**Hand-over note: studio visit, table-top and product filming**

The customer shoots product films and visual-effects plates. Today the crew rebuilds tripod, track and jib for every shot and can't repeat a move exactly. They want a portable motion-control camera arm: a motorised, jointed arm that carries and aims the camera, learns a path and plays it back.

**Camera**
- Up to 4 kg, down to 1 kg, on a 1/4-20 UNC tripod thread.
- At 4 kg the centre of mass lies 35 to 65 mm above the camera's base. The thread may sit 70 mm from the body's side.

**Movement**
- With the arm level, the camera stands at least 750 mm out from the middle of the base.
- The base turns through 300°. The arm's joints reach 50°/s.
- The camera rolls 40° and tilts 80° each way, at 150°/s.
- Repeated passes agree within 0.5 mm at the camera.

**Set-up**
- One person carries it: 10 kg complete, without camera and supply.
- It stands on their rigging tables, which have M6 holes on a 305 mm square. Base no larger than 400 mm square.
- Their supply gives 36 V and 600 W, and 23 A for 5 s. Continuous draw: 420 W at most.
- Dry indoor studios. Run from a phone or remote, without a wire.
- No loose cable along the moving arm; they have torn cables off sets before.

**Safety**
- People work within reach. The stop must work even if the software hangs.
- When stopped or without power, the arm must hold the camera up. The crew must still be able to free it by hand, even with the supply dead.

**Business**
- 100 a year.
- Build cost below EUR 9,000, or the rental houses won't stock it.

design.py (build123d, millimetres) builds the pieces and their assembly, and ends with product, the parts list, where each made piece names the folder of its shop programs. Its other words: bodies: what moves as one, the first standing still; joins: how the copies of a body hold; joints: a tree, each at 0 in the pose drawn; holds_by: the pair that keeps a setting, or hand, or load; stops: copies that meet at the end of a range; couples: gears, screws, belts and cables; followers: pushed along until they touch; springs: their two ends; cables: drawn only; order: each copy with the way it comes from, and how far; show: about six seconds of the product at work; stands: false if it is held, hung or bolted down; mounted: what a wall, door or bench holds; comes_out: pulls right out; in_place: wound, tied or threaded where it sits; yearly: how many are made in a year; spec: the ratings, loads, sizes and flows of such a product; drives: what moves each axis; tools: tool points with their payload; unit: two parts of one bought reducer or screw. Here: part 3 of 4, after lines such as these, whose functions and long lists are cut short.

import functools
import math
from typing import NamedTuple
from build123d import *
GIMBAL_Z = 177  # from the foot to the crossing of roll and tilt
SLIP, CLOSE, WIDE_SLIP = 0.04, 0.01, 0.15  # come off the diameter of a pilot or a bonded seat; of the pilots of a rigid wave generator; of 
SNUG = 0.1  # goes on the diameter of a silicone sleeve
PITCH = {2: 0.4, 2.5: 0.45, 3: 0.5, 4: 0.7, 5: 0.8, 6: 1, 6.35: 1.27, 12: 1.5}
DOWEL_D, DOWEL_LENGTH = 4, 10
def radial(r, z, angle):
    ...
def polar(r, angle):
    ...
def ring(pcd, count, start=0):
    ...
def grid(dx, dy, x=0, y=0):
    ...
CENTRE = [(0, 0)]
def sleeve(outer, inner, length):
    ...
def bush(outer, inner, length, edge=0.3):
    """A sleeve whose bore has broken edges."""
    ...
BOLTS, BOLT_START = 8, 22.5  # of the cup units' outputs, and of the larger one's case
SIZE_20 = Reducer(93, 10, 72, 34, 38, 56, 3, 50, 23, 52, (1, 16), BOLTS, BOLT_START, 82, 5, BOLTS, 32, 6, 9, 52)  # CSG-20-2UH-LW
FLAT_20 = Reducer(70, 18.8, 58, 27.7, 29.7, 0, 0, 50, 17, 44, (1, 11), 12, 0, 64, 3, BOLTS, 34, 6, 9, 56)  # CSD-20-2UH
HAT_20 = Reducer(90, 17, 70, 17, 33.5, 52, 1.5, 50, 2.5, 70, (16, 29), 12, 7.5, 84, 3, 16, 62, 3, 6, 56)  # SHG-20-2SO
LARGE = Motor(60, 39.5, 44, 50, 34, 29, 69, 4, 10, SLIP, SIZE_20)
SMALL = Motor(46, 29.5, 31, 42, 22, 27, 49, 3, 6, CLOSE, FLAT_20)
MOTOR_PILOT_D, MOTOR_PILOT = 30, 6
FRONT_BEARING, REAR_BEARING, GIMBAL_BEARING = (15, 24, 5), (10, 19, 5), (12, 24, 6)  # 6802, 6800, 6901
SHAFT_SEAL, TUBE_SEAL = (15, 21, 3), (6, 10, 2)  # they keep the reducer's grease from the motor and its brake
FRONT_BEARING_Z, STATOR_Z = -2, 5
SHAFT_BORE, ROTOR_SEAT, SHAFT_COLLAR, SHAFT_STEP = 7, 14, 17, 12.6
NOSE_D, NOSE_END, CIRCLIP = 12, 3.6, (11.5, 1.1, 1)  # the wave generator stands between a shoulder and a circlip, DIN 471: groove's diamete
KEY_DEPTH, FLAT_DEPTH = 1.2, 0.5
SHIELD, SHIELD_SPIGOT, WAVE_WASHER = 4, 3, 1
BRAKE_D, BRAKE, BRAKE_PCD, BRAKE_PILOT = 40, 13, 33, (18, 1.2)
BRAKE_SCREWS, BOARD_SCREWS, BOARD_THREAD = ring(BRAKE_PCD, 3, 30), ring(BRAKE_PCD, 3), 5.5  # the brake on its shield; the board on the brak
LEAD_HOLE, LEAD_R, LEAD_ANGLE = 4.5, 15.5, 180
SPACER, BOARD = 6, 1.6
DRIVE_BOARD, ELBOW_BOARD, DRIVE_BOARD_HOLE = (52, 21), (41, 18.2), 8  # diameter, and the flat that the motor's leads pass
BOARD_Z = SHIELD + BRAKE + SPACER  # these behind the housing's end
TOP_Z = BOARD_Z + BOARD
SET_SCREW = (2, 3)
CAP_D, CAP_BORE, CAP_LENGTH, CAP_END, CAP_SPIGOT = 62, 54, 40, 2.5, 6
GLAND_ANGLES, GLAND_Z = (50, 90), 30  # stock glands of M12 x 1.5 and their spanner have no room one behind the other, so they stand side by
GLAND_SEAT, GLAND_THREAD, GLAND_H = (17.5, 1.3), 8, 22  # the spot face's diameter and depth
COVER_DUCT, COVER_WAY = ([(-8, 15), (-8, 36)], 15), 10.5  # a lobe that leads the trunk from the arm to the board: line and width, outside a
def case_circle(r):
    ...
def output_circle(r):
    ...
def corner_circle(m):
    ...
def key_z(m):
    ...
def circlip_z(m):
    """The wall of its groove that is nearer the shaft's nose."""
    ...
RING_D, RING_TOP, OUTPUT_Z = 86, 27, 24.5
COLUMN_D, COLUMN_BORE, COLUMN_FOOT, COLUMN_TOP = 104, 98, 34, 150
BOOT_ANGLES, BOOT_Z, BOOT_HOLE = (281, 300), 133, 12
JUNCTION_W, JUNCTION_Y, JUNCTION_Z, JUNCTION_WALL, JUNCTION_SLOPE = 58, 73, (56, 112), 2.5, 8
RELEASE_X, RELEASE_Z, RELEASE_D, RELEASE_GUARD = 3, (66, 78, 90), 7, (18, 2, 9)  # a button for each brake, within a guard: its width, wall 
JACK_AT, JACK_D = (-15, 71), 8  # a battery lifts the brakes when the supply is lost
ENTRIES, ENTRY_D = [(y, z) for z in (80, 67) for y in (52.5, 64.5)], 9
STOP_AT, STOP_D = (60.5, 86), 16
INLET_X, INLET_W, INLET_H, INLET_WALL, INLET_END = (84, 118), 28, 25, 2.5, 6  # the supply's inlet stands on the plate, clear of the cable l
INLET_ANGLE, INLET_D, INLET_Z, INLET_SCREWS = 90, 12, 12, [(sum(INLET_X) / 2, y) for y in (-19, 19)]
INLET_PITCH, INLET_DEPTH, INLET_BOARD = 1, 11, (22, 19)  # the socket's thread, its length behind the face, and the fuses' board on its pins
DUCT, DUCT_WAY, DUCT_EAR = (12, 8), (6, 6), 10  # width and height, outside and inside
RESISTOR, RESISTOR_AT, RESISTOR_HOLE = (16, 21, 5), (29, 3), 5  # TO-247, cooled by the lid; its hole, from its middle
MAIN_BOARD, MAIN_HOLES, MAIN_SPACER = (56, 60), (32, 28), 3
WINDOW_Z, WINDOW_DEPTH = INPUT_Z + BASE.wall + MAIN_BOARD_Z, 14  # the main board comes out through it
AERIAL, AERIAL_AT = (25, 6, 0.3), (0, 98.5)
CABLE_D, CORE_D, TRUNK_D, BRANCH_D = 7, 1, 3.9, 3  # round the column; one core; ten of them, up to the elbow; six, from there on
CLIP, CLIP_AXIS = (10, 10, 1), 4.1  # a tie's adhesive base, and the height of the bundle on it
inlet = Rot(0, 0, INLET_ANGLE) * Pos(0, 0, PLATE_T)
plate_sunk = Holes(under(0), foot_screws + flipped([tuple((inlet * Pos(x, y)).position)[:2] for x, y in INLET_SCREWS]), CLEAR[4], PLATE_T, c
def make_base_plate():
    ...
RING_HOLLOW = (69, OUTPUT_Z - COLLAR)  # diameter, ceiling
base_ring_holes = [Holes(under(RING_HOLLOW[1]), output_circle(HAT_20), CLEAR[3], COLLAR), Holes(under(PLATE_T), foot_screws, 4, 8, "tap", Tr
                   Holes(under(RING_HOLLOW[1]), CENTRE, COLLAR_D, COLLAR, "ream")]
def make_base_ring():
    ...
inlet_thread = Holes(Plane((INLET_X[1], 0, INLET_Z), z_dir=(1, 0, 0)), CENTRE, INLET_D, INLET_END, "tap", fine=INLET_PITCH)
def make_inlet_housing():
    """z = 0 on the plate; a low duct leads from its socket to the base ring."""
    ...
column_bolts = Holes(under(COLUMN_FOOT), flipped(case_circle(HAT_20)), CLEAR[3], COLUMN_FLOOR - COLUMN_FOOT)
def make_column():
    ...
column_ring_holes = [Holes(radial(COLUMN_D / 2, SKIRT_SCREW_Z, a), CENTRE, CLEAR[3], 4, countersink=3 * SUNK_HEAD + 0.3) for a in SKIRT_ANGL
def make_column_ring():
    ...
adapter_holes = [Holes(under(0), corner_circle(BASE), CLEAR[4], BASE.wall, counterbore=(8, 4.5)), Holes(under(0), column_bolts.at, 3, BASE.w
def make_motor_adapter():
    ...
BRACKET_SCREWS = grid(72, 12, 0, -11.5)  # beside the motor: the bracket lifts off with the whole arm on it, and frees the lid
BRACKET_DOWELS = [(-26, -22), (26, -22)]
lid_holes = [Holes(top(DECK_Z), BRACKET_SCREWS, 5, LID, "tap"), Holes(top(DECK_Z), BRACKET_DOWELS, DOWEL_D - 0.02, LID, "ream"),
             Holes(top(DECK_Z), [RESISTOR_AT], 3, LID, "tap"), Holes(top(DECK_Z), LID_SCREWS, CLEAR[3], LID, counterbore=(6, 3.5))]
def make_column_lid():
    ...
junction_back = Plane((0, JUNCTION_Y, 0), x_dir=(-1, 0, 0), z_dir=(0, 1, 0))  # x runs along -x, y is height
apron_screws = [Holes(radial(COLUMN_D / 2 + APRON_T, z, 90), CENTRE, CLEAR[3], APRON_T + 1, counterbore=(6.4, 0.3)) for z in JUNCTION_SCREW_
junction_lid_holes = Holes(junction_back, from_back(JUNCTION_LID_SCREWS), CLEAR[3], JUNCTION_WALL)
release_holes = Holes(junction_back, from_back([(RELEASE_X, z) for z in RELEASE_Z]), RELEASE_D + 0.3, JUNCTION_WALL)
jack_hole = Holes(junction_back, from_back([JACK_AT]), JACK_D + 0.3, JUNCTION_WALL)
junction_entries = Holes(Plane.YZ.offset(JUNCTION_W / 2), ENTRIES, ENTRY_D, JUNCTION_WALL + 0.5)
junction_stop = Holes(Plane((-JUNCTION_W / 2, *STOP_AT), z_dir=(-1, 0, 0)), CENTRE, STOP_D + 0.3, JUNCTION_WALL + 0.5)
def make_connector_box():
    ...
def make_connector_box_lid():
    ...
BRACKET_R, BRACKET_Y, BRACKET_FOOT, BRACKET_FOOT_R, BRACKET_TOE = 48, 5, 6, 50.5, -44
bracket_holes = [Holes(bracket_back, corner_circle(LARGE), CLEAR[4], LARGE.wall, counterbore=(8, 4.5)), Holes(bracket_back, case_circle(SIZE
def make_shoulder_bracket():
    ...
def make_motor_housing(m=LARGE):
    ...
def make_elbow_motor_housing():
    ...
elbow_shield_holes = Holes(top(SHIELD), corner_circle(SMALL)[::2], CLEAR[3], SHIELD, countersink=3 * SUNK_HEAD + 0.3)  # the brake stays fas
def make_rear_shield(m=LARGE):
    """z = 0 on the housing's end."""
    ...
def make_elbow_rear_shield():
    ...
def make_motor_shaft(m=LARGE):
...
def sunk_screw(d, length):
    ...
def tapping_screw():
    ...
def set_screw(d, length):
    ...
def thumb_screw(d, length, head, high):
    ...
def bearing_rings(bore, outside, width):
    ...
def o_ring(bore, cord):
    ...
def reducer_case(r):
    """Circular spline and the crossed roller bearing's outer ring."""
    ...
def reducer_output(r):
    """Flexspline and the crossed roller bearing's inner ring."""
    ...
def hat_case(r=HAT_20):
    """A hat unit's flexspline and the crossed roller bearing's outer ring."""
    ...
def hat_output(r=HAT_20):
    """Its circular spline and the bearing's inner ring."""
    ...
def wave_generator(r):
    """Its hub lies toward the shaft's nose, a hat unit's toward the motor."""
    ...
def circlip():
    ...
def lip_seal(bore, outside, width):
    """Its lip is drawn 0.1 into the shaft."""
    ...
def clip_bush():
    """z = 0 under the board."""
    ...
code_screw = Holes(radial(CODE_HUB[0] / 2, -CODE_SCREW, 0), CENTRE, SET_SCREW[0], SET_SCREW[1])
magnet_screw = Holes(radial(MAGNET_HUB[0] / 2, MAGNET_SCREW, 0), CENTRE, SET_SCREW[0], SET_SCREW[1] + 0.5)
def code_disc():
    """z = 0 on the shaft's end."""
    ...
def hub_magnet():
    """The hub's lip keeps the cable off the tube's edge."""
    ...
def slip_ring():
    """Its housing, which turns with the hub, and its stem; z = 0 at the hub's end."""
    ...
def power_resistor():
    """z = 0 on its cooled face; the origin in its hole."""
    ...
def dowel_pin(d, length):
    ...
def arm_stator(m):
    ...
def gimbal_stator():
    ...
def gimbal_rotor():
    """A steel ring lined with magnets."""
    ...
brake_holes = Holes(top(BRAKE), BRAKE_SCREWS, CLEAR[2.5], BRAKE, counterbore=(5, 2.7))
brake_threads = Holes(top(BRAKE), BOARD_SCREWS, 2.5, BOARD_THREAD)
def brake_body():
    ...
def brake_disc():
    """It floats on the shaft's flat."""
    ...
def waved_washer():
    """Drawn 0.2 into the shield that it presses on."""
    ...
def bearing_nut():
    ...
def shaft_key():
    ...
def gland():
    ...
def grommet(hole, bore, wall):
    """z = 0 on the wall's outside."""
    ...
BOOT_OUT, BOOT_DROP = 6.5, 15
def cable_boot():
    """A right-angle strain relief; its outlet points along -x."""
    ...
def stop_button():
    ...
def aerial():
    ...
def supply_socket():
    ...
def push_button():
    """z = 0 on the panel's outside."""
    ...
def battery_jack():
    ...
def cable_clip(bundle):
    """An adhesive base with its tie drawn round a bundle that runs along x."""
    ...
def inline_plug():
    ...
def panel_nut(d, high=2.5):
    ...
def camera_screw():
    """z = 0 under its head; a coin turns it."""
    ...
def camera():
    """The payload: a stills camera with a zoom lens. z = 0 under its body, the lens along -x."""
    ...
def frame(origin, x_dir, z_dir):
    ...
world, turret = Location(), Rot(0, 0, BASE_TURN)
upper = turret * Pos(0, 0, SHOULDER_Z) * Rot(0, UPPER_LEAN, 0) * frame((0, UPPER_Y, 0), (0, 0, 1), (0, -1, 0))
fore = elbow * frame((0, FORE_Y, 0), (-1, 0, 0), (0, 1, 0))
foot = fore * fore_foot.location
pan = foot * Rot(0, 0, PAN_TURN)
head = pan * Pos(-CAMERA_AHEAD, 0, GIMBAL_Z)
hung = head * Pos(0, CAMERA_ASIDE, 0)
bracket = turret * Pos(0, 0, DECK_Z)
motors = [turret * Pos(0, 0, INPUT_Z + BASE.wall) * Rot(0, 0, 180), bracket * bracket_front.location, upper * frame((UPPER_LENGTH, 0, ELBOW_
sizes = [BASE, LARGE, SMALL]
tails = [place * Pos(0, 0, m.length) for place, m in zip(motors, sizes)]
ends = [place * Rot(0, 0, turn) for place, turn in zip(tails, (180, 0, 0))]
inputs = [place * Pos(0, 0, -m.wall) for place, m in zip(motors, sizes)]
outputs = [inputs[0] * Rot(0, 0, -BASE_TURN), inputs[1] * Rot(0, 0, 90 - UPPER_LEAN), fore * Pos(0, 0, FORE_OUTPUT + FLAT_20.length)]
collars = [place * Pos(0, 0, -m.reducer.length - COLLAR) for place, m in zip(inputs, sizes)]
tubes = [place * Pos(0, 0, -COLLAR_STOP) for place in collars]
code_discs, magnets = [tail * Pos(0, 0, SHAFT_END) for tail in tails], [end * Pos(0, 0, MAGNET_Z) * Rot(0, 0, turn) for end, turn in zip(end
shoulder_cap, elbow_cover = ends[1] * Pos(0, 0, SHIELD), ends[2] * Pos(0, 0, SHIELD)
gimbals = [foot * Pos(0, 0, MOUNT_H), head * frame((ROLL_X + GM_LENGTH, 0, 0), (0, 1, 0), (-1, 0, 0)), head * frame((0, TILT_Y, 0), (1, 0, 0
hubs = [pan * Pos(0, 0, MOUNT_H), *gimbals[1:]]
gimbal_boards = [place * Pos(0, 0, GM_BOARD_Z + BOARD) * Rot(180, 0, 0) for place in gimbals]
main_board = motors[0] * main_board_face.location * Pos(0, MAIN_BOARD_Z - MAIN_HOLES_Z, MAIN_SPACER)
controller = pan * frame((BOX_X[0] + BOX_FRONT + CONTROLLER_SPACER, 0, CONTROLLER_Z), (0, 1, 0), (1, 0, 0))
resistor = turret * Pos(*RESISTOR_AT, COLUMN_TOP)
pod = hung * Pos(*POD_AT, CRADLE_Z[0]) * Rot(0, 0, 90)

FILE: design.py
stop_place = turret * junction_stop.plane.location
inlet_place = inlet * inlet_thread.plane.location
inlet_board = inlet * frame((INLET_X[1] - INLET_DEPTH, 0, INLET_Z), (0, 1, 0), (-1, 0, 0))
jaw_back = hung * frame((0, JAW_BACK, CLAMP_Z), (1, 0, 0), (0, 1, 0))
aerial_place = turret * junction_back.offset(-JUNCTION_WALL).location * Pos(-AERIAL_AT[0], AERIAL_AT[1])
caps = [fore * Rot(180, 0, 0), head * tilt_outer.location]
boots = [turret * radial(COLUMN_D / 2, BOOT_Z, a).location for a in BOOT_ANGLES]


def on(place, *sets, sunk=0):
    """The screws' places in holes of a piece that stands at place."""
    return [place * p for holes in sets for p in holes.places(sunk)]


glands, buttons, jack = on(shoulder_cap, *cap_glands), on(turret, release_holes), on(turret, jack_hole)[0]


def spots(place, points, z=0, down=False):
    return [place * Pos(x, y, z) * Rot(180 * down, 0, 0) for x, y in points]


if __name__ == "__main__":
    cap_seal_z = CAP_GROOVE[0] + CAP_GROOVE[1] / 2
    front_inner, front_outer = bearing_rings(*FRONT_BEARING)
    rear_inner, rear_outer = bearing_rings(*REAR_BEARING)
    gimbal_inner, gimbal_outer = bearing_rings(*GIMBAL_BEARING)
    housing, shield = make_motor_housing(), make_rear_shield()
    large_stator, large_rotor = arm_stator(LARGE), bush(LARGE.rotor_d, ROTOR_SEAT, LARGE.stator - 6)
    key, clip, wave_washer, brake, brake_rotor = shaft_key(), circlip(), waved_washer(), brake_body(), brake_disc()
    motor_disc, output_magnet, grub, tube_bush = code_disc(), hub_magnet(), set_screw(*SET_SCREW), clip_bush()
    shaft_seal, tube_seal, seal = lip_seal(*SHAFT_SEAL), lip_seal(*TUBE_SEAL), o_ring(SIZE_20.seal_d, 1)
    drive_board, drive_spacer, main_spacer = make_joint_drive_board(), sleeve(4.5, 2.7, SPACER), sleeve(4.5, 2.7, MAIN_SPACER)
    dowel, guide_pin, jaw_spring, rating_plate = dowel_pin(DOWEL_D, DOWEL_LENGTH), dowel_pin(*GUIDE_PIN), make_jaw_spring(), make_rating_plate()
    cable_gland, boot, box_grommet = gland(), cable_boot(), grommet(ENTRY_D, CABLE_D, JUNCTION_WALL)
    gimbal_base, gimbal_hub, gimbal_board = make_gimbal_motor_base(), make_gimbal_hub(), make_gimbal_drive_board()
    small_stator, magnet_ring, locknut = gimbal_stator(), gimbal_rotor(), bearing_nut()
    gimbal_magnet, gimbal_spacer, controller_spacer = bush(*GM_MAGNET), sleeve(4, 2.2, GM_SPACER), sleeve(4.5, 2.7, CONTROLLER_SPACER)
    (ring_housing, ring_stem), stem_sleeve = slip_ring(), sleeve(GM_BOARD_HOLE + SNUG, SLIP_RING[2] - SNUG, BOARD)
    lead_sleeve, cable_tie = sleeve(LEAD_HOLE + SNUG, 3.8, SHIELD + SHIELD_SPIGOT), sleeve(CABLE_D + 2.4, CABLE_D, 2.5)
    gimbal_lead_sleeve = sleeve(GM_LEAD_HOLE + SNUG, 2.3, GM_WEB - GM_CAVITY[1])
    collar, ring_spacer, lid_screw, trunk_clip = make_tube_collar(), make_bearing_spacer(), tapping_screw(), cable_clip(TRUNK_D)
    button, button_nut = push_button(), panel_nut(RELEASE_D)
    assembly = Compound(children=[
        Location() * make_base_plate(),  # Base plate-1
        *[p * sunk_screw(4, 12) for p in plate_sunk.places(0.15)],  # Plate screw
        Location() * make_base_ring(),  # Base ring-1
        *[p * cap_screw(3, 10) for p in base_ring_holes[0].places()],  # Base output screw
        inlet * make_inlet_housing(),  # Inlet housing-1
        inlet_place * supply_socket(),  # Supply socket-1
        inlet_board * make_inlet_board(),  # Inlet board-1
        inlet * frame((RING_HOLLOW[0] / 2, 0, DUCT_WAY[1] / 2), (0, 1, 0), (1, 0, 0)) * sleeve(DUCT_WAY[0] + SNUG, 4.1, 8),  # Supply grip-1
        turret * make_column(),  # Column-1
        *[p * cap_screw(3, 30) for p in on(turret, column_bolts)],  # Column screw
        turret * make_column_ring(),  # Column ring-1
        *[p * sunk_screw(3, 8) for p in on(turret, *column_ring_holes, sunk=0.15)],  # Rim screw
        inputs[0] * make_motor_adapter(),  # Motor adapter-1
        turret * make_column_lid(),  # Column lid-1
        *[p * cap_screw(3, 10) for p in on(turret, lid_holes[3])],  # Column lid screw
        resistor * power_resistor(),  # Braking resistor-1
        spots(resistor, CENTRE, -RESISTOR[2], down=True)[0] * cap_screw(3, 10),  # Resistor screw-1
        turret * make_connector_box(),  # Connector box-1
        *[p * button_screw(3, 6) for p in on(turret, *apron_screws)],  # Apron screw
        turret * make_connector_box_lid(),  # Connector box lid-1
        *[p * lid_screw for p in on(turret, junction_lid_holes)],  # Connector box screw
        *[p * button for p in buttons],  # Release button
        *[p * button_nut for p in buttons],  # Release button nut
        jack * battery_jack(),  # Battery jack-1
        jack * Pos(0, 0, -JUNCTION_WALL - 2.5) * panel_nut(JACK_D),  # Battery jack nut-1
        aerial_place * aerial(),  # Aerial-1
        *[p * box_grommet for p in on(turret, junction_entries)],  # Box grommet
        *[p * cable_tie for p in on(turret, junction_entries, sunk=JUNCTION_WALL + 3.7)],  # Cable tie
        *[p * boot for p in boots],  # Cable boot
        stop_place * stop_button(),  # Stop button-1
        stop_place * Pos(0, 0, -JUNCTION_WALL - 2.5) * panel_nut(STOP_D),  # Stop button nut-1
        main_board * make_main_board(),  # Main board-1
        *[p * main_spacer for p in spots(main_board, MAIN_SCREWS, -MAIN_SPACER)],  # Main board spacer
        *[p * cap_screw(2.5, 10) for p in spots(main_board, MAIN_SCREWS, BOARD)],  # Main board screw
        bracket * make_shoulder_bracket(),  # Shoulder bracket-1
        *[p * dowel for p in spots(bracket, BRACKET_DOWELS, -DOWEL_LENGTH / 2)],  # Dowel
        *[p * button_screw(5, 14) for p in spots(bracket, BRACKET_SCREWS, BRACKET_FOOT)],  # Bracket screw
        # the three arm drives
        *[p * housing for p in motors[:2]],  # Motor housing
        motors[2] * make_elbow_motor_housing(),  # Elbow motor housing-1
        *[p * Pos(0, 0, STATOR_Z) * large_stator for p in motors[:2]],  # Motor stator
        motors[2] * Pos(0, 0, STATOR_Z) * arm_stator(SMALL),  # Elbow motor stator-1
        *[p * Pos(0, 0, STATOR_Z + 3) * large_rotor for p in motors[:2]],  # Motor rotor
        motors[2] * Pos(0, 0, STATOR_Z + 3) * bush(SMALL.rotor_d, ROTOR_SEAT, SMALL.stator - 6),  # Elbow motor rotor-1
        motors[0] * make_base_motor_shaft(),  # Base motor shaft-1
        motors[1] * make_motor_shaft(),  # Motor shaft-1
        motors[2] * make_elbow_motor_shaft(),  # Elbow motor shaft-1
        *[p * shield for p in ends[:2]],  # Rear shield
        ends[2] * make_elbow_rear_shield(),  # Elbow rear shield-1
        *[p * cap_screw(3, 12) for end in ends[:2] for p in spots(end, corner_circle(LARGE), SHIELD)],  # Shield screw
        *[p * sunk_screw(3, 10) for p in on(ends[2], elbow_shield_holes, sunk=0.15)],  # Elbow shield screw
        *[p * Pos(0, 0, FRONT_BEARING_Z) * front_inner for p in motors],  # Front bearing inner
        *[p * Pos(0, 0, FRONT_BEARING_Z) * front_outer for p in motors],  # Front bearing outer
        *[p * Pos(0, 0, -SHIELD_SPIGOT) * rear_inner for p in ends],  # Rear bearing inner
        *[p * Pos(0, 0, -SHIELD_SPIGOT) * rear_outer for p in ends],  # Rear bearing outer
        *[p * Pos(0, 0, REAR_BEARING[2] - SHIELD_SPIGOT) * wave_washer for p in ends],  # Wave washer
        *[p * radial(NOSE_D / 2 - KEY_DEPTH, key_z(m), 0).location * key for p, m in zip(motors, sizes)],  # Shaft key
        *[p * Pos(0, 0, circlip_z(m) + (CIRCLIP[1] - CIRCLIP[2]) / 2) * clip for p, m in zip(motors, sizes)],  # Circlip
        *[p * Pos(0, 0, -MOTOR_PILOT) * shaft_seal for p in motors],  # Shaft seal
        *[p * Pos(0, 0, -m.reducer.hub[1] - NOSE_END) * tube_seal for p, m in zip(inputs, sizes)],  # Tube seal
        *[p * Pos(*polar(LEAD_R, LEAD_ANGLE), -SHIELD_SPIGOT) * lead_sleeve for p in ends],  # Lead sleeve
        *[p * Pos(0, 0, SHIELD) * brake for p in ends[:2]],  # Brake
        *[p * Pos(0, 0, SHIELD) * brake_rotor for p in tails[:2]],  # Brake disc
        ends[2] * Pos(0, 0, SHIELD) * brake_body(),  # Elbow brake-1
        tails[2] * Pos(0, 0, SHIELD) * brake_disc(),  # Elbow brake disc-1
        *[p * cap_screw(2.5, 16) for end in ends for p in on(end * Pos(0, 0, SHIELD), brake_holes)],  # Brake screw
        *[p * motor_disc for p in code_discs],  # Code disc
        *[p * output_magnet for p in magnets],  # Output encoder magnet
        *[on(p, code_screw)[0] * grub for p in code_discs],  # Disc set screw
        *[on(p, magnet_screw, sunk=SLIP / 2)[0] * grub for p in magnets],  # Magnet set screw
        *[p * drive_spacer for end in ends for p in spots(end, BOARD_SCREWS, BOARD_Z - SPACER)],  # Drive board spacer
        *[p * Pos(0, 0, BOARD_Z) * drive_board for p in ends[:2]],  # Joint drive board
        ends[2] * Pos(0, 0, BOARD_Z) * make_elbow_drive_board(),  # Elbow drive board-1
        *[p * Pos(0, 0, BOARD_Z) * tube_bush for p in ends],  # Tube bush
        *[p * cap_screw(2.5, 12) for end in ends for p in spots(end, BOARD_SCREWS, TOP_Z)],  # Drive board screw
        tubes[0] * make_base_encoder_tube(),  # Base encoder tube-1
        tubes[1] * make_encoder_tube(),  # Encoder tube-1
        tubes[2] * make_elbow_encoder_tube(),  # Elbow encoder tube-1
        *[p * collar for p in collars],  # Tube collar
        *[p * cap_screw(4, 10) for p in on(inputs[0], adapter_holes[0])],  # Base motor screw
        *[p * cap_screw(4, 12) for p in on(bracket, bracket_holes[0])],  # Motor screw

        *[p * cap_screw(3, 10) for p in on(upper, upper_front_holes[2])],  # Elbow motor screw
        inputs[0] * hat_case(),  # Base reducer case-1
        outputs[0] * hat_output(),  # Base reducer output-1
        inputs[0] * wave_generator(HAT_20),  # Base wave generator-1
        inputs[1] * Rot(0, 0, BOLT_START) * reducer_case(SIZE_20),  # Shoulder reducer case-1
        outputs[1] * reducer_output(SIZE_20),  # Shoulder reducer output-1
        inputs[1] * wave_generator(SIZE_20),  # Shoulder wave generator-1
        inputs[2] * reducer_case(FLAT_20),  # Elbow reducer case-1
        outputs[2] * reducer_output(FLAT_20),  # Elbow reducer output-1
        inputs[2] * wave_generator(FLAT_20),  # Elbow wave generator-1
        *[p * Pos(0, 0, z) * seal for p, z in zip(inputs, (0.4 - HAT_20.length, SIZE_20.pilot - 0.4))],  # Reducer seal
        inputs[0] * Pos(0, 0, -0.4) * o_ring(HAT_20.seal_d, 1),  # Adapter seal-1
        inputs[2] * Pos(0, 0, -0.4) * o_ring(FLAT_20.seal_d, 1),  # Elbow reducer seal-1
        *[p * cap_screw(5, 20) for p in spots(motors[1], case_circle(SIZE_20))],  # Shoulder flange screw
        *[p * cap_screw(3, 25) for p in spots(inputs[2], case_circle(FLAT_20), -FLAT_20.flange, down=True)],  # Elbow case screw
        shoulder_cap * make_shoulder_cap(),  # Shoulder cap-1
        *[p * button_screw(2.5, 8) for p in on(shoulder_cap, *cap_screws)],  # Cap screw
        *[p * cable_gland for p in glands],  # Cable gland
        *[motors[1] * radial(LARGE.square / 2, LARGE.length / 2, a).location * rating_plate for a in (0, 90)],  # Rating plate
        elbow_cover * make_elbow_motor_cover(),  # Elbow motor cover-1
        *[p * cap_screw(3, 45) for p in on(elbow_cover, cover_screws)],  # Elbow cover screw
        # links
        upper * make_upper_arm(),  # Upper arm-1
        *[p * button_screw(6, 14) for p in spots(upper, output_circle(SIZE_20), SCREW_WELL[1], down=True)],  # Shoulder output screw
        upper * make_upper_arm_cover(),  # Upper arm cover-1
        *[p * trunk_clip for p in spots(upper, UPPER_CLIPS, BACK_DEPTH, down=True)],  # Trunk clip
        fore * make_forearm(),  # Forearm-1
        *[p * button_screw(6, 14) for p in spots(fore, output_circle(FLAT_20), HUB_WELL[1], down=True)],  # Elbow output screw
        fore * Pos(0, 0, FORE_T - SHEET) * make_forearm_cover(),  # Forearm cover-1
        fore * Pos(*FORE_CLIP, FORE_T - FORE_POCKETS[0][2]) * cable_clip(BRANCH_D),  # Forearm clip-1
        fore * Pos(*GIMBAL_PLUG_AT) * inline_plug(),  # Gimbal plug-1
        *[p * button_screw(3, 8) for p in spots(upper, UPPER_SCREWS, down=True) + spots(fore, FORE_SCREWS, FORE_T)],  # Cover screw
        caps[0] * make_elbow_cap(),  # Elbow cap-1
        caps[0] * Pos(0, 0, cap_seal_z) * o_ring(HUB_WELL[0] - 2 * CAP_CORD, CAP_CORD),  # Elbow cap seal-1
        fore * Pos(0, 0, -2) * make_tip_cover(),  # Tip cover-1
        # gimbal
        foot * make_gimbal_mount(),  # Gimbal mount-1
        foot * sleeve(10 + SNUG, 8, MOUNT_H - 2),  # Mount sleeve-1
        *[p * cap_screw(4, 30) for p in on(fore, fore_tip_holes)],  # Foot screw
        *[p * gimbal_base for p in gimbals],  # Gimbal motor base
        *[p * Pos(0, 0, GM_STATOR_Z) * small_stator for p in gimbals],  # Gimbal stator
        *[p * magnet_ring for p in hubs],  # Gimbal rotor
        *[p * gimbal_hub for p in hubs],  # Gimbal hub
        *[p * Pos(0, 0, z) * gimbal_inner for p in gimbals for z in GM_BEARING_Z],  # Gimbal bearing inner
        *[p * Pos(0, 0, z) * gimbal_outer for p in gimbals for z in GM_BEARING_Z],  # Gimbal bearing outer
        *[p * Pos(0, 0, GM_SEAT_END) * ring_spacer for p in gimbals],  # Bearing spacer
        *[p * Pos(0, 0, GM_BEARING_Z[0] - GM_NUT[1]) * locknut for p in gimbals],  # Locknut
        *[p * Pos(0, 0, GM_SHAFT_END) * gimbal_magnet for p in gimbals],  # Gimbal encoder magnet
        *[p * Pos(0, 0, GM_SHAFT_END) * ring_housing for p in gimbals],  # Slip ring
        *[p * Pos(0, 0, GM_SHAFT_END) * ring_stem for p in gimbals],  # Slip ring stem
        *[p * stem_sleeve for p in gimbal_boards],  # Stem sleeve
        *[p * Pos(*polar(GM_LEAD_R, LEAD_ANGLE), GM_CAVITY[1]) * gimbal_lead_sleeve for p in gimbals],  # Gimbal lead sleeve
        *[p * gimbal_spacer for g in gimbals for p in spots(g, GM_BOARD_SCREWS, GM_BOARD_Z + BOARD)],  # Gimbal board spacer
        *[p * gimbal_board for p in gimbal_boards],  # Gimbal drive board
        *[p * cap_screw(2, 8) for g in gimbals for p in spots(g, GM_BOARD_SCREWS, GM_BOARD_Z, down=True)],  # Gimbal board screw
        *[p * cap_screw(2.5, 8) for p in spots(foot, GM_SCREWS, MOUNT_NECK[1], down=True)],  # Pan motor screw
        *[p * cap_screw(2.5, 10) for p in on(pan, box_holes[0]) + on(head, roll_eye_holes)],  # Gimbal motor screw
        pan * make_pan_arm(),  # Pan arm-1
        pan * far_side.location * make_pan_arm_cover(),  # Pan arm cover-1
        *[p * button_screw(2.5, 6) for p in on(pan, pan_cover_threads, sunk=-PAN_SHEET)],  # Pan cover screw
        *[p * button_screw(3, 14) for p in spots(pan, GM_HUB_SCREWS, PAN_Z + PAN_T - PAN_HEADS[1])],  # Pan hub screw
        pan * pad_face.offset(BOX_FRONT).location * Pos(*PAD_CABLE) * Rot(180, 0, 0) * sleeve(6 + SNUG, 4, BOX_FRONT + PAD_WALL),  # Pad sleeve-1
        pan * make_gimbal_box(),  # Gimbal box-1
        *[p * cap_screw(4, 12) for p in on(pan, box_holes[1])],  # Box screw
        controller * make_gimbal_controller(),  # Gimbal controller-1
        *[p * controller_spacer for p in spots(controller, grid(*CONTROLLER_HOLES), -CONTROLLER_SPACER)],  # Controller spacer
        *[p * cap_screw(2.5, 16) for p in spots(controller, grid(*CONTROLLER_HOLES), BOARD)],  # Controller screw
        pan * make_gimbal_box_lid(),  # Gimbal box lid-1
        *[p * button_screw(2.5, 6) for p in on(pan, box_lid_holes)],  # Lid screw
        head * make_roll_arm(),  # Roll arm-1
        caps[1] * make_tilt_cap(),  # Tilt cap-1
        caps[1] * Pos(0, 0, cap_seal_z) * o_ring(TILT_CAP_SEAT - 2 * CAP_CORD, CAP_CORD),  # Tilt cap seal-1
        hung * make_tilt_arm(),  # Tilt arm-1
        hung * Pos(0, HANGER_Y + HANGER_CABLE, HANGER_BAY[-1][1]) * sleeve(HANGER_WAY[1], 2.2, 19),  # Groove sleeve-1
        *[p * cap_screw(3, 10) for p in on(hung, hanger_holes)],  # Tilt hub screw
        *[p * button_screw(3, 12) for p in spots(head * roll_inner.location, GM_HUB_SCREWS)],  # Roll hub screw
        hung * make_cradle(),  # Cradle-1
        hung * hanger_back.location * Pos(*tongue_thread.at[0]) * thumb_screw(5, 12, 18, 7),  # Balance screw-1
        hung * make_clamp_base(),  # Clamp base-1
        spots(hung, [SLIDE_AT], CRADLE_Z[0], down=True)[0] * thumb_screw(5, 10, 16, 9),  # Slide screw-1
        hung * make_clamp_jaw(),  # Clamp jaw-1
        *[p * guide_pin for p in spots(jaw_back, [(x, 0) for x in GUIDE_X], down=True)],  # Guide pin
        *[p * jaw_spring for p in spots(jaw_back, [(x, 0) for x in SPRING_X], SPRING_TOP - JAW_BACK, down=True)],  # Jaw spring
        jaw_back * Pos(CRADLE_MID, 0) * thumb_screw(4, 20, 16, 8),  # Clamp screw-1
        pod * Rot(180, 0, 0) * make_sensor_board(),  # Sensor board-1
        pod * make_sensor_pod(),  # Sensor pod-1
        *[p * cap_screw(2, 14) for p in on(pod, pod_holes)],  # Pod screw
        hung * make_camera_plate(),  # Camera plate-1
        *[p * button_screw(3, 5) for p in on(hung, plate_stops)],  # Plate stop screw
        hung * Pos(0, 0, CAMERA_Z - PAD_T) * make_camera_pad(),  # Camera pad-1
        hung * Pos(CAMERA_SCREW_X, 0, CRADLE_Z[1] + CAMERA_RECESS[1]) * Rot(180, 0, 0) * camera_screw(),  # Camera screw-1
        hung * Pos(CAMERA_SCREW_X - TRIPOD_X, 0, CAMERA_Z) * camera(),  # Camera-1
        hung * Pos(CAMERA_SCREW_X, 0, CAMERA_Z) * sleeve(TRIPOD_SOCKET[0], TRIPOD_THREAD[0], TRIPOD_SOCKET[1]),  # Tripod socket-1
    ])


# ---------------------------------------------------------------- the product
def one(name, k=1):
    return f"{name}-{k}"


def some(name, count, lot=1):
    """The copies of one lot, where each lot has so many."""
    return [one(name, (lot - 1) * count + k + 1) for k in range(count)]


def singles(*names):
    return [one(name) for name in names]


def point(place, *local):
    return [round(v, 4) for v in (place * Pos(*local)).position]


def way(place, *local):
    return [round(v, 7) for v in (place * Pos(*local)).position - place.position]


def put(copies, place, direction, travel):
    return {"put": [copies] if isinstance(copies, str) else copies, "from": way(place, *direction), "travel": travel}


def each(copies, places, travel):
    """One step a copy, each along its own axis."""
    return [put(c, p, (0, 0, 1), travel) for c, p in zip(copies, places)]


def group(name, first, *steps):
    return {"group": name, "steps": [{"put": [first]}, *steps]}


X, Y, Z, BACK_X, BACK_Y, BACK_Z = (1, 0, 0), (0, 1, 0), (0, 0, 1), (-1, 0, 0), (0, -1, 0), (0, 0, -1)
JOINTS, AXES = ("Base", "Shoulder", "Elbow"), ("pan", "roll", "tilt")


def sized(name, j):
    """That piece of arm drive j: the elbow has its own; base and shoulder share all but shaft and tube."""
    shared = name not in ("Motor shaft", "Encoder tube")
    return one(f"{JOINTS[j - 1]} {name.lower()}") if j == 3 or j == 1 and not shared else one(name, j if shared else 1)


def drive_board_of(j):
    return one("Joint drive board", j) if j < 3 else one("Elbow drive board")


def reducer_parts(j):
    return singles(*[f"{JOINTS[j - 1]} {part}" for part in ("reducer case", "reducer output", "wave generator")])


CASE_SEALS = ("Adapter seal-1", "Reducer seal-2", "Elbow reducer seal-1")


def drive_fixed(j):
    return [*[sized(n, j) for n in ("Motor housing", "Motor stator", "Rear shield", "Brake")], reducer_parts(j)[0], CASE_SEALS[j - 1], drive_board_of(j),
            *[c for n in ("Brake screw", "Drive board spacer", "Drive board screw") for c in some(n, 3, j)],
            *[one(n, j) for n in ("Front bearing outer", "Rear bearing outer", "Wave washer", "Shaft seal", "Lead sleeve", "Tube bush")]]


def drive_rotor(j):
    return [sized("Motor shaft", j), sized("Motor rotor", j), sized("Brake disc", j), reducer_parts(j)[2],
            *[one(n, j) for n in ("Front bearing inner", "Rear bearing inner", "Shaft key", "Circlip", "Tube seal", "Code disc", "Disc set screw")]]


def drive_output(j):
    return [reducer_parts(j)[1], sized("Encoder tube", j), *[one(n, j) for n in ("Tube collar", "Output encoder magnet", "Magnet set screw")]]


def drive_joins(j, link):
    shaft, housing = sized("Motor shaft", j), sized("Motor housing", j)
    return [[sized("Motor stator", j), housing, "glue"], [sized("Motor rotor", j), shaft, "glue"],
            [one("Front bearing outer", j), housing, "press"], [one("Front bearing inner", j), shaft, "press"], [one("Rear bearing inner", j), shaft, "press"],
            [one("Rear bearing outer", j), sized("Rear shield", j), "glue"], [one("Shaft seal", j), housing, "press"], [one("Tube seal", j), shaft, "press"],
            [one("Lead sleeve", j), sized("Rear shield", j), "press"], [one("Tube bush", j), drive_board_of(j), "snap"],
            [sized("Encoder tube", j), one("Tube collar", j), "press"], [one("Tube collar", j), link, "glue"]]


def motor_group(j):
    at = motors[j - 1]
    back = lambda copies, travel=90: put(copies, at, Z, travel)
    return group(f"motor {j}", sized("Motor housing", j), back([one("Front bearing outer", j), one("Front bearing inner", j)]), back(sized("Motor stator", j)),
                 back(sized("Motor shaft", j), 100), back(sized("Motor rotor", j)), back([one("Rear bearing outer", j), one("Rear bearing inner", j)], 40), back(one("Wave washer", j), 40),
                 back(sized("Rear shield", j), 40), back(some("Shield screw", 4, j) if j < 3 else some("Elbow shield screw", 2), 40), back(one("Lead sleeve", j), 30),
                 back([sized("Brake", j), sized("Brake disc", j)], 40), back(some("Brake screw", 3, j), 30), back(one("Code disc", j), 20), put(one("Disc set screw", j), at, X, 30),
                 back(some("Drive board spacer", 3, j), 20), group(f"drive board {j}", drive_board_of(j), put(one("Tube bush", j), at, BACK_Z, 10)), back(f"@drive board {j}", 20),
                 back(some("Drive board screw", 3, j), 30), put(one("Shaft seal", j), at, BACK_Z, 45), put(one("Tube seal", j), at, BACK_Z, 10), put(one("Shaft key", j), at, X, 45))


def geared(j, screws):
    """The motor goes on its wall from one side; the wave generator, its circlip and then the reducer from the other."""
    at, (case, output, generator) = motors[j - 1], reducer_parts(j)
    return [motor_group(j), put(f"@motor {j}", at, Z, 70), put(screws, at, BACK_Z, 50), put(generator, at, BACK_Z, 30), put(one("Circlip", j), at, BACK_Z, 10),
            put(CASE_SEALS[j - 1], at, BACK_Z, 50), put([case, output], at, BACK_Z, 50)]


def tubed(j):
    """The tube goes through the bolted link, the seal and the bush, with its collar for a handle."""
    at = collars[j - 1]
    return [group(f"tube {j}", one("Tube collar", j), put(sized("Encoder tube", j), at, Z, 15)), put(f"@tube {j}", at, BACK_Z, 150)]


def sensed(j):
    """The output's magnet goes on the tube's tail, and comes off again for service."""
    return [put(one("Output encoder magnet", j), magnets[j - 1], Z, 20), put(one("Magnet set screw", j), magnets[j - 1], X, 60)]


def gimbal_fixed(k):
    return [*[one(n, k) for n in ("Gimbal motor base", "Gimbal stator", "Gimbal drive board", "Gimbal lead sleeve", "Slip ring stem", "Stem sleeve")],
            *some("Gimbal bearing outer", 2, k), *some("Gimbal board spacer", 3, k), *some("Gimbal board screw", 3, k)]


def gimbal_turning(k):
    return [*[one(n, k) for n in ("Gimbal hub", "Gimbal rotor", "Bearing spacer", "Locknut", "Gimbal encoder magnet", "Slip ring")], *some("Gimbal bearing inner", 2, k)]


def gimbal_joins(k):
    base, hub = one("Gimbal motor base", k), one("Gimbal hub", k)
    return [[one("Gimbal stator", k), base, "glue"], *[[one(n, k), hub, "glue"] for n in ("Gimbal rotor", "Gimbal encoder magnet", "Slip ring")],
            *[[one("Stem sleeve", k), one(n, k), "press"] for n in ("Gimbal drive board", "Slip ring stem")],
            [one("Gimbal lead sleeve", k), base, "press"], *[[outer, base, "press"] for outer in some("Gimbal bearing outer", 2, k)]]


def gimbal_group(k):
    at = gimbals[k - 1]
    behind = lambda copies, travel=20: put(copies, at, BACK_Z, travel)
    rear, front = zip(some("Gimbal bearing outer", 2, k), some("Gimbal bearing inner", 2, k))
    return group(f"{AXES[k - 1]} motor", one("Gimbal motor base", k), behind(list(rear), 25), put(one("Bearing spacer", k), at, Z, 20), put(list(front), at, Z, 15),
                 put(one("Gimbal stator", k), at, Z, 25), group(f"{AXES[k - 1]} bell", one("Gimbal hub", k), behind(one("Gimbal rotor", k), 35)), put(f"@{AXES[k - 1]} bell", at, Z, 35),
                 behind(one("Gimbal lead sleeve", k)), behind(one("Locknut", k)), behind(one("Gimbal encoder magnet", k)), behind([one("Slip ring", k), one("Slip ring stem", k)], 35),
                 behind(some("Gimbal board spacer", 3, k)), behind(one("Gimbal drive board", k)), behind(some("Gimbal board screw", 3, k), 25), behind(one("Stem sleeve", k)))


def capped(cap, at):
    return [group(cap.lower(), one(cap), put(one(f"{cap} seal"), at, BACK_Z, 10)), put(f"@{cap.lower()}", at, Z, 10)]


def cable(d, *legs, finish="black rubber", bend=3.1, tail=0):
    """A cable along straights, given as (body, place, points), with round corners of so many diameters and a straight tail. A fourth number is that corner's own bend."""
    path = [(body, Vector(point(place, *p[:3])), (*p, bend)[3]) for body, place, points in legs for p in points]
    heading = [(b[1] - a[1]).normalized() for a, b in zip(path, path[1:])]
    through = [(*path[0][:2], heading[0])]
    for k in range(1, len(path) - 1):
        (body, here, radius), before, after = path[k], heading[k - 1], heading[k]
        ahead = (path[k + 1][1] - here).length
        room = min((here - through[-1][1]).length, ahead - tail if k == len(path) - 2 else ahead / 1.6)
        reach = min(max(radius * d * math.tan(math.radians(before.get_angle(after) / 2)), 0.5), room)
        through += [(body, here - before * reach, before), (body, here + after * reach, after)]
    through.append((*path[-1][:2], heading[-1]))
    through = [t for k, t in enumerate(through) if k == 0 or (t[1] - through[k - 1][1]).length > 0.3]
    return {"d": d, "finish": finish, "through": [[body, [round(v, 2) for v in p], [round(v, 3) for v in h]] for body, p, h in through]}


LAYS = {4: ring(1.42, 4, 45), 6: ring(2, 6), 10: ring(2.9, 8, 22.5) + ring(1, 2)}  # where the cores lie in a bundle


def loom(count, *legs, spread=None):
    """Loose cores side by side along straights, each with round corners of its own, and with its own last leg if they spread."""
    bodies, corners = zip(*[(body, Vector(point(place, *p))) for body, place, points in legs for p in points])
    headings = [(b - a).normalized() for a, b in zip(corners, corners[1:])]
    across, cores = Plane(corners[0], x_dir=next(filter(lambda v: v.length > 0.1, map(headings[0].cross, headings))), z_dir=headings[0]), []
    for k, at in enumerate(LAYS[count]):
        core = [across.from_local_coords(at)]
        for corner, before, after in zip(corners[1:], headings, headings[1:] + headings[-1:]):
            core.append(core[-1] + before * ((corner - core[-1]).dot(before + after) / before.dot(before + after)))
        cores.append(cable(CORE_D, *[(body, world, [tuple(p)]) for body, p in zip(bodies, core)], *spread[k:k + 1] if spread else ()))
    return cores


def plug(r, angle, z):
    return *polar(r, angle), z


PLUG_Z, LOOP_Z, CORES = TOP_Z + PLUG_H, TOP_Z + PLUG_H + 4.6, 2.2  # over a joint drive board, behind the housing's end; the bend of the gimbal's fine leads
entry = lambda k, out: (JUNCTION_W / 2 + out, *ENTRIES[k])
gland_axis = lambda k, up: plug(CAP_D / 2 - GLAND_SEAT[1] + up, GLAND_ANGLES[k], SHIELD + GLAND_Z)
gland_top = lambda k, up: point(turret.inverse() * ends[1], *gland_axis(k, up))
boot_end = lambda k, down: plug(COLUMN_D / 2 + BOOT_OUT, BOOT_ANGLES[k], BOOT_Z - down)
outer_cables = [
    [gland_top(1, -4), gland_top(1, 47), (36, -106, 286), (36, -102, 228), (50, -66, 170), (64, -16, 122), (66, 24, 92), (52, 52.5, 80), entry(0, -8)],
    [gland_top(0, -4), gland_top(0, 34), (38, -82, 300), (70, -120, 296), (66, -98, 220), (64, -70, 185), (68, -40, 160), (73, -2, 130), (73, 34, 98), (55, 64.5, 80), entry(1, -8)],
    [boot_end(0, 7), boot_end(0, 62), (29, -55, 30), (57, -34, 16), (71, 2, 26), (67, 38, 50), (50, 64.5, 67), entry(3, -8)],
    [boot_end(1, 7), boot_end(1, 36), (44, -42, 52), (60, -18, 22), (64, 18, 42), (52, 52.5, 67), entry(2, -8)]]


def main_plug(name, aside=0, over=9):
    x, y = MAIN_PLUGS[name]
    return "column", main_board, [(x + aside, y, BOARD + PLUG_H + h) for h in (over, 0)]


def supply_core(pad, d, colour, u, v, name, aside):
    """From the inlet board, up the base's tube and over its drive to the main board; u and v place it in the bundle."""
    floor, over = DUCT_WAY[1] / 2, COLUMN_TOP - 4
    return cable(d, ("base", inlet_board, [(INLET_PADS[pad], INLET_PAD_Y, BOARD + z) for z in (0, 3)]), ("base", inlet, [(INLET_X[0] + 5, u, floor + v), (v, u, floor + v), (v, u, OUTPUT_Z)]),
                 ("column", turret, [(-u, v, over - 15), (-u, v, over - v), (-13 - u, 36, over - 3 - v), (-19 - u, 41 - v, WINDOW_Z + 28), (-19 - u, 43 - v, WINDOW_Z + 16)]),
                 main_plug(name, aside, 9 if name == "supply" else 3.5), finish=f"{colour} rubber")


def into(place, aside=0):
    """Down into an upright plug of a joint's board, so many degrees beside its middle."""
    return [plug(place[0], place[1] + aside, z) for z in (LOOP_Z, PLUG_Z)]


def motor_leads(j, body):
    """Two leads a phase and the brake's two pass the board's flat: into plugs that lie flat, or at the elbow into one upright plug."""
    m, end = sizes[j - 1], ends[j - 1]
    if m is SMALL:
        d, pitch, past, brake_x, brake_ys = CORE_D, 1.5, -ELBOW_BOARD[1] - 1.7, -ELBOW_BOARD[1] - 1.7, (5.25, -5.25)
        last = lambda y, x=past: [(x, y, PLUG_Z + 3.2), (-ELBOW_MOTOR[0], y, PLUG_Z + 3.2), (-ELBOW_MOTOR[0], y, PLUG_Z)]
    else:
        d, pitch, past, brake_x, brake_ys = 1.1, 2, -DRIVE_BOARD[1] - 2.6, -DRIVE_BOARD[1] - 1.9, (DRIVE_BRAKE[1] + 0.6, DRIVE_BRAKE[1] - 0.6)
        last = lambda y, x=past: [(x, y, TOP_Z + 1.2), (-DRIVE_MOTOR[0] - 4, y, TOP_Z + 1.2)]
    lay = sorted(ring(2.4, 6, 15), key=lambda p: -p[1])
    phases = [cable(d, (body, end, [*[(u - LEAD_R, v, z) for z in (STATOR_Z + m.stator - m.length, SHIELD + BRAKE)], (past, (2.5 - k) * pitch, BOARD_Z - 3), *last((2.5 - k) * pitch)]),
                    finish=f"{('red', 'yellow', 'blue')[k // 2]} rubber") for k, (u, v) in enumerate(lay)]
    return phases + [cable(CORE_D, (body, end, [(-BRAKE_D / 2 + 4, y, SHIELD + BRAKE), (brake_x, y, BOARD_Z - 2), *last(y, brake_x)]), finish="white rubber") for y in brake_ys]


def gimbal_leads(body, board):
    """A gimbal motor's three phases, round its board's flat to their plug."""
    past, (x, y), stator_end = -GM_BOARD_FLAT - 1, GM_MOTOR, GM_BOARD_Z + BOARD - GM_STATOR_Z
    return [cable(0.9, (body, board, [(u - GM_LEAD_R, v, stator_end), (u - GM_LEAD_R, v, -GM_SPACER + 0.5), (past, 2 * v + 1, 0), (past, y + k, BOARD + 1), (x - 2, y + k, BOARD + 1)]), finish=f"{colour} rubber", bend=CORES)
            for (u, v), k, colour in zip(sorted(ring(1.1, 3, 180), key=lambda p: p[1]), (-1.2, 0, 1.2), ("red", "yellow", "blue"))]


def gimbal_in(k, body):
    return body, gimbal_boards[k], [plug(5, GM_IN[1], BOARD + 2.4), plug(GM_IN[0] - 3, GM_IN[1], BOARD + 1.2)]


def stem_leads(k, body, end):
    """From a slip ring's stem to a plug on the board that holds it."""
    return cable(1.8, (body, gimbal_boards[k], [(0, 0, BOARD), (0, 0, BOARD + 2.5), (*end, BOARD + 1.2)]), bend=CORES)


def roll_slack():
    """The roll slip ring's six leads lie side by side in a hairpin, which rolls along the arm's slot as the slide is set."""
    start, wall, (near, far) = ROLL_X + GM_LENGTH - SLIP_RING_END, (ROLL_CABLE_WAY - CORE_D) / 2, ROLL_TRAVEL
    turn, depths = far / 2 + 1, [ROLL_X - BAND_T + (k + 0.5) * CORE_D for k in range(6)]
    return [cable(RING_LEAD, ("roll hub", head, [(start, u, v)]),
                  ("roll", head, [(x, u, v), (x, turn, -wall), (x, turn, wall), (x, near + 4, wall), *[(BAND_CABLE_X + u, y, v) for y in (near - 4, BAND_BEAD_Y)]]))
            for x, (u, v) in zip(depths, sorted(ring(2 * RING_LEAD, 6)))]


def controller_plug(name, *heights):
    return "pan", controller, [(*CONTROLLER_PLUGS[name], BOARD + h) for h in heights]


# Rails. 36 V from an outside supply of 600 W (16.7 A, 23 A for 5 s), by a cable of four cores of 2.5 mm2, to the socket on the base plate. The inlet board on its pins
#   fuses all that enters the robot: 15 A slow for the drives, and 1 A for each of the stop's two cores. Then comes the main board with the stop's switch.
#   Three branches, each with a 5 A slow fuse, a plug of its own and three cores of AWG 24 for each pole: base drive and shoulder drive (3.7 A rated, 6 A peak each),
#   and the trunk to the elbow drive (3.6 A rated, 8.8 A peak with the gimbal). Together they take 11 A rated and 20.8 A peak.
#   The gimbal hangs on the elbow board's 3 A fuse, and runs on 36 V too (0.42 A rated, 1.3 A peak a drive): plug in the forearm, pan drive, slip ring, controller, roll drive, slip ring, tilt drive.
#   3.3 V, and 5 V for the code disc's light: made on each board; the tilt drive feeds the sensor board through the third slip ring.
# Base and shoulder motors take 4.3 A a phase rated and 7.2 A peak, from six transistors of 12 milliohms, by two leads of AWG 22 and two contacts of 5 A a phase.
#   The elbow motor takes 2.7 and 4.6 A from a bridge of 5 A, by two leads of AWG 24 and two contacts of 3 A a phase.
# Each joint's board also lifts its brake (two leads, 36 V, 0.2 A), and reads the motor's code disc and the output's magnet;
#   each gimbal drive board runs its motor and reads its magnet. CAN reaches every drive beside its power, and each node has a crystal. The radio module's aerial lies in the connector box.
# The stop has two channels, and needs no program. One holds the main switch on. The other is the RUN core of each branch, which feeds the brake coils and alone wakes the bridges:
#   when it opens, the brakes fall in and the bridges let go, whatever a descending arm feeds back into the rail.
#   A second button, on the supply's case outside the arm's reach, lies in series by two cores of the supply cable; it takes RUN and the main switch away too.
# To free the stopped arm, one person bears it while another holds a release button on the connector box. Its FREE core lifts that joint's brake and wakes no bridge;
#   it is fed through a 1 A fuse from ahead of the main switch, or from a 36 V battery in the jack beside the buttons.
# A comparator switches the braking resistor (10 ohm, 100 W, on the column's lid) across the drives from 39 V: 150 W against the 79 that shoulder and elbow give back.
# Inside the arm the cores lie loose, without a jacket, and bend and twist singly; they are threaded with their contacts on, and the plugs' housings click on after.
#   They are tied beside each tube's collar, so that they twist along the tube and not on its mouth. The leads of both lids have a loop, which lets each be laid aside.
BOX_LOOP, TRUNK_Z, BRANCH_Z, PIN_Y = BOX_X[1] - 12, BACK_DEPTH - CLIP_AXIS, FORE_T - FORE_POCKETS[0][2] + CLIP_AXIS, JUNCTION_Y - 18
release_pin = lambda k, side: (RELEASE_X + side * 2.25, PIN_Y, RELEASE_Z[k])

release_tails = [*[[(RELEASE_X - 6, PIN_Y - 1.3, RELEASE_Z[0] + 3 + 2 * k), (RELEASE_X + 2.25 + k, PIN_Y - 1.3, z), release_pin(k, 1)] for k, z in enumerate((69, 73, 85))], [release_pin(0, -1)],
                 *[[(JACK_AT[0] + x, PIN_Y - 2, JACK_AT[1]), (JACK_AT[0] + x, JUNCTION_Y - 13, JACK_AT[1])] for x in (-2, 2)]]
gimbal_plug_end = lambda side, out=0: (GIMBAL_PLUG_AT[0] + side * (GIMBAL_PLUG[0] / 2 + out), *GIMBAL_PLUG_AT[1:])
cables = [
    *[cable(CABLE_D, ("column", turret, points), bend=3.1 if k < 2 else 6, tail=9) for k, points in enumerate(outer_cables)],
    *loom(10, ("column", turret, [entry(0, -8), entry(0, -13), (16, 49, 95)]), main_plug("trunk", 0, 5.5)),
    *loom(10, ("column", turret, [entry(1, -8), entry(1, -17.5), (11.5, 50, 85)]), main_plug("shoulder", 0, 7)),
    *loom(6, ("column", turret, [entry(2, -8), entry(2, -12)]), main_plug("base", -3, 4.5)),
    *loom(4, ("column", turret, [entry(3, -8), entry(3, -17), (11, 52, 73)]), main_plug("base", 4.5, 9)),
    *loom(6, ("column", main_board, main_plug("release", 0, 4.2)[2][::-1]), ("column", turret, [(12, 45, 79.5), (-12, 45, 79.5), (-13, 54, 76), (-22.5, 57, 68), (-22.5, 66, 64.5), (-7, 66, 64.5), (-7, 58, 64)]),
          spread=[("column", turret, points) for points in release_tails]),
    *[cable(CORE_D, ("column", turret, [release_pin(k, -1), release_pin(k + 1, -1)])) for k in (0, 1)],
    cable(1.1, ("column", aerial_place, [(0, 0, -AERIAL[2]), (0, 0, -5)]), ("column", turret, [(17, 64, 98), (19, 55, 103), (-17, 55, 103), (-11, 46, 108)]),
          ("column", main_board, [(*AERIAL_PLUG, BOARD + 8), (*AERIAL_PLUG, BOARD + 3.2)])),
    *[supply_core(pad, 2, colour, side * 1.05, 0, "supply", side * 2.5) for pad, side, colour in (("plus", 1, "red"), ("minus", -1, "black"))],
    *[supply_core(pad, CORE_D, "yellow", 0, side * 1.5, "outside stop", side * 0.6) for pad, side in (("B", 1), ("A", -1))],
    *[cable(CORE_D, ("column", turret, [*[(x, STOP_AT[0], STOP_AT[1] + k * 3) for x in (22 - JUNCTION_W / 2, -3)], (-5 - k, 53, STOP_AT[1] + 4 + k * 3), (-5 - k, 51.5, 99 + k)]), main_plug("stop", k * 1.25),
            finish="yellow rubber") for k in (-1.5, -0.5, 0.5, 1.5)],
    *[cable(1.6, ("column", resistor, [(side * 5.4, RESISTOR_HOLE + y, -RESISTOR[2] / 2) for y in (RESISTOR[1] / 2, RESISTOR[1] / 2 + 5.5)]),
            ("column", turret, [(37 + side, 22, 128), (37 + side, 22, 90), (37 + side, 10, 90), (37 + side, 12, 137 + side), (14 + side, 38, WINDOW_Z + 36), (side, 44, WINDOW_Z + 22)]),
            main_plug("resistor", -side * 1.5, 5.5), finish="white rubber") for side in (-1, 1)],
    *[core for k, (count, aside) in enumerate(((4, -16), (6, 11)))
      for core in loom(count, ("column", turret, [boot_end(k, 7), boot_end(k, 0), plug(40, BOOT_ANGLES[k], BOOT_Z)]), ("column", ends[0], [plug(28, DRIVE_IN[1] + aside, LOOP_Z), *into(DRIVE_IN, aside)]))],
    *loom(10, ("column", ends[1], [gland_axis(0, -4), gland_axis(0, -12), (11, 0, LOOP_Z), *into(DRIVE_IN)])),
    *motor_leads(1, "column"), *motor_leads(2, "column"), *motor_leads(3, "upper arm"),
    *loom(10, ("column", ends[1], [gland_axis(1, -4), gland_axis(1, -10), (0, 10, LOOP_Z), (0, 0, LOOP_Z), (0, 0, 0)]),
          ("upper arm", upper, [(0, 0, UPPER_OUTPUT + 4), *[(x, y, TRUNK_Z) for x, y in ((0, 0), (50, 0), (200, 20), (350, UPPER_EXIT[1]), UPPER_EXIT)]]),
          ("upper arm", ends[2], [(*COVER_DUCT[0][1], LOOP_Z), (COVER_DUCT[0][0][0], 16, LOOP_Z), *into(ELBOW_IN)])),
    *loom(6, ("upper arm", ends[2], [*into(ELBOW_OUT)[::-1], (0, 0, LOOP_Z), (0, 0, 0)]),
          ("forearm", fore, [(0, 0, FORE_OUTPUT), (0, 0, 11.2), (*FORE_WAY[0], 11.2), (38, FORE_CLIP[1], 11.2), *[(FORE_CLIP[0] + x, FORE_CLIP[1], BRANCH_Z) for x in (-10, 10)], (*FORE_WAY[1], 15),
                             gimbal_plug_end(-1, 8), gimbal_plug_end(-1)])),
    cable(BRANCH_D, ("forearm", fore, [gimbal_plug_end(1), gimbal_plug_end(1, 6), (*FORE_WAY[2], 15), (416, -3, 15)]), ("forearm", foot, [(0, 0, -15), (0, 0, MOUNT_H - 2)]), gimbal_in(0, "forearm")),
    *[stem_leads(k, body, polar(GM_OUT[0] - 3, GM_OUT[1])) for k, body in enumerate(("forearm", "pan"))], stem_leads(2, "roll", (GM_SENSOR[0] + 2, GM_SENSOR[1])),
    cable(BRANCH_D, ("pan hub", hubs[0], [(0, 0, SLIP_RING_END)]),
          ("pan", pan, [(0, 0, PAN_Z + 5.4), (56, 0, PAN_Z + 5.4), (115, 0, 95), (113, 0, PAD_CABLE[1]), (BOX_X[0] + 10, 0, PAD_CABLE[1], CORES), (BOX_X[0] + 10, -6, GIMBAL_Z - 15),
                        (BOX_LOOP, -12, GIMBAL_Z - 15), (BOX_LOOP, -8, CONTROLLER_Z)]), controller_plug("pan", PLUG_H + 10, PLUG_H)),
    cable(BRANCH_D, controller_plug("roll", PLUG_H, PLUG_H + 14), ("pan", pan, [(BOX_LOOP - 6, 8, GIMBAL_Z), (BOX_X[0] + 6, 0, GIMBAL_Z)]), gimbal_in(1, "pan")),
    *roll_slack(),
    cable(2.6, ("roll", head, [(BAND_CABLE_X, BAND_BEAD_Y, 0), (BAND_CABLE_X, TILT_Y + BAND_R - BAND_T, 0),
                               *[(ROLL_X - BAND_R + x, TILT_Y - BAND_T + BAND_R + y, 0) for x, y in (polar(BAND_R - 6, a) for a in (-15, -30, -45, -60, -75, -90))], (5, TILT_Y - 2, 0), (0, TILT_Y - 1, -1)]),
          gimbal_in(2, "roll")),
    cable(1.6, ("tilt", hubs[2], [(0, 0, SLIP_RING_END)]), ("tilt", hung, [(x, HANGER_Y + HANGER_CABLE, z) for x, z in (HANGER_WAY[0][0], (0, -36), (2, -60), (-6, -60), (-6, -38), (-14, -38))]),
          ("cradle", hung, [(CRADLE_MID, HANGER_Y + HANGER_CABLE, CRADLE_Z[0] + 4), *[(x, y, CRADLE_Z[0] + 4) for x, y in CRADLE_WAY[0][1:]]]), ("cradle", pod, [(0, 0, -BOARD - 2), (0, -SENSOR_PLUG[1] - 3, -BOARD - 2)])),
    *[lead for body, board_place in zip(("forearm", "pan", "roll"), gimbal_boards) for lead in gimbal_leads(body, board_place)]]

ALU, BLACK, BRIGHT = "aluminium 6061-T6", "#1c1d1f anodised aluminium", "aluminium"
made = {name: {"folder": name.lower().replace(" ", "_"), "material": material, "finish": finish} for material, finish, names in (
    (ALU, BLACK, ("Column", "Column lid", "Inlet housing", "Shoulder bracket", "Motor housing", "Elbow motor housing", "Rear shield", "Elbow rear shield", "Shoulder cap", "Elbow cap", "Gimbal mount",
                  "Gimbal motor base", "Pan arm", "Gimbal box", "Roll arm", "Tilt cap", "Tilt arm", "Cradle", "Clamp base", "Clamp jaw", "Camera plate")),
    (ALU, "#34373d anodised aluminium", ("Base plate",)),
    (ALU, "#2a2d2b anodised aluminium", ("Upper arm", "Forearm")),
    (ALU, BRIGHT, ("Base ring", "Column ring", "Motor adapter", "Elbow motor cover", "Tube collar")),
    ("aluminium 7075-T6", BLACK, ("Gimbal hub",)),
    ("aluminium 5052-H32", BLACK, ("Upper arm cover", "Forearm cover", "Pan arm cover")),
    ("alloy steel 42CrMo4", "steel", ("Base motor shaft", "Motor shaft", "Elbow motor shaft")),
    ("stainless steel 304", "stainless steel", ("Rating plate", "Base encoder tube", "Encoder tube", "Elbow encoder tube", "Bearing spacer", "Jaw spring")),
    ("PA12", "black plastic", ("Connector box", "Connector box lid", "Tip cover", "Gimbal box lid", "Sensor pod")),
    ("rubber", "black rubber", ("Camera pad",)),
    ("FR4", "green plastic", ("Inlet board", "Main board", "Joint drive board", "Elbow drive board", "Gimbal drive board", "Gimbal controller", "Sensor board"))) for name in names}

# Screws that no hand or balancing loosens, and the gimbal's locknuts, are set in thread locker; each arm motor's face is bedded on liquid gasket
screws = {
    "ISO10642 M4x12": ("Plate screw",), "ISO10642 M3x8": ("Rim screw",), "ISO10642 M3x10": ("Elbow shield screw",), "ISO4026 M2x3": ("Disc set screw", "Magnet set screw"),
    "ISO4762 M5x20": ("Shoulder flange screw",), "ISO4762 M4x30": ("Foot screw",), "ISO4762 M4x12": ("Motor screw", "Box screw"), "ISO4762 M4x10": ("Base motor screw",),
    "ISO4762 M3x45": ("Elbow cover screw",), "ISO4762 M3x30": ("Column screw",), "ISO4762 M3x25": ("Elbow case screw",), "TAPPING 2.9x9.5": ("Connector box screw",), "ISO4762 M3x12": ("Shield screw",),
    "ISO4762 M3x10": ("Base output screw", "Column lid screw", "Resistor screw", "Tilt hub screw", "Elbow motor screw"),
    "ISO4762 M2.5x16": ("Brake screw", "Controller screw"), "ISO4762 M2.5x12": ("Drive board screw",), "ISO4762 M2.5x10": ("Main board screw", "Gimbal motor screw"), "ISO4762 M2.5x8": ("Pan motor screw",),
    "ISO4762 M2x14": ("Pod screw",), "ISO4762 M2x8": ("Gimbal board screw",), "ISO7380 M6x14": ("Shoulder output screw", "Elbow output screw"), "ISO7380 M5x14": ("Bracket screw",),
    "ISO7380 M3x14": ("Pan hub screw",), "ISO7380 M3x12": ("Roll hub screw",), "ISO7380 M3x8": ("Cover screw",), "ISO7380 M3x6": ("Apron screw",), "ISO7380 M3x5": ("Plate stop screw",),
    "ISO7380 M2.5x8": ("Cap screw",), "ISO7380 M2.5x6": ("Lid screw", "Pan cover screw")}
BRIGHT_SCREWS = ("Shoulder flange screw", "Bracket screw", "Rim screw")


def unit(name, material, finish, grams, **more):
    return {"bought": name, "material": material, "finish": finish, "grams": grams, **more}


def thread(male, d, pitch, start, end, at=(0, 0)):
    return {"male": male, "d": d, "pitch": pitch, "from": [*at, start], "to": [*at, end]}


def tapped(holes):
    return [{"male": False, "d": holes.d, "pitch": holes.pitch, "from": point(p, 0, 0, 0), "to": point(p, 0, 0, -holes.depth)} for p in holes.places()]


def reducer_pieces(joint, r, name, grams):
    name = f"strain wave reducer {name} with crossed roller bearing and lip seal"
    case = [thread(False, r.case_screw, PITCH[r.case_screw], 0, -r.flange, at) for at in ring(r.case_pcd, BOLTS) if r is SIZE_20]
    output = [thread(False, r.output_screw, PITCH[r.output_screw], -r.length, r.output_thread - r.length, at) for at in output_circle(r)]
    return {f"{joint} reducer case": unit(name, "steel", "blackened steel", grams[0], threads=case),
            f"{joint} reducer output": unit(name, "steel", "steel", grams[1], threads=output), f"{joint} wave generator": unit(name, "steel", "steel", grams[2])}


LARGE_MOTOR, SMALL_MOTOR = "frameless brushless motor 50 x 28, 36 V 120 W, 0.64 Nm rated, 1.1 Nm peak, two leads a phase", "frameless brushless motor 42 x 16, 36 V 75 W, 0.3 Nm rated, 0.6 Nm peak, two leads a phase"
GIMBAL_MOTOR = "frameless outer-rotor gimbal motor 41 x 15.5, 36 V 15 W, 0.4 Nm rated, 0.7 Nm peak"
LARGE_BRAKE, SMALL_BRAKE = "spring-applied brake 40 x 13, 36 V 7 W, 0.6 Nm", "spring-applied brake 40 x 13, 36 V 7 W, 0.3 Nm"
SLIP_RINGS = "capsule slip ring 7.9 x 20, 6 ways, 48 V 2 A each"
bought = {
    **{name: {"bought": size, "finish": "stainless steel" if name in BRIGHT_SCREWS else "blackened steel"} for size, names in screws.items() for name in names},
    **{f"{place} bearing {part}": {"bought": f"BEARING {size}"} for place, size in (("Front", 6802), ("Rear", 6800), ("Gimbal", 6901)) for part in ("inner", "outer")},
    **reducer_pieces("Base", HAT_20, "SHG-20-100-2SO", (400, 340, 70)), **reducer_pieces("Shoulder", SIZE_20, "CSG-20-160-2UH-LW", (330, 240, 70)),
    **reducer_pieces("Elbow", FLAT_20, "CSD-20-160-2UH", (400, 185, 65)),
    "Motor stator": unit(LARGE_MOTOR, "steel", "copper", 190), "Motor rotor": unit(LARGE_MOTOR, "steel", "steel", 75),
    "Elbow motor stator": unit(SMALL_MOTOR, "steel", "copper", 76), "Elbow motor rotor": unit(SMALL_MOTOR, "steel", "steel", 50),
    "Gimbal stator": unit(GIMBAL_MOTOR, "steel", "copper", 75), "Gimbal rotor": unit(GIMBAL_MOTOR, "steel", "black paint", 58),
    "Brake": unit(LARGE_BRAKE, "steel", "zinc steel", 85, threads=tapped(brake_threads)), "Brake disc": unit(LARGE_BRAKE, "steel", "steel", 10),
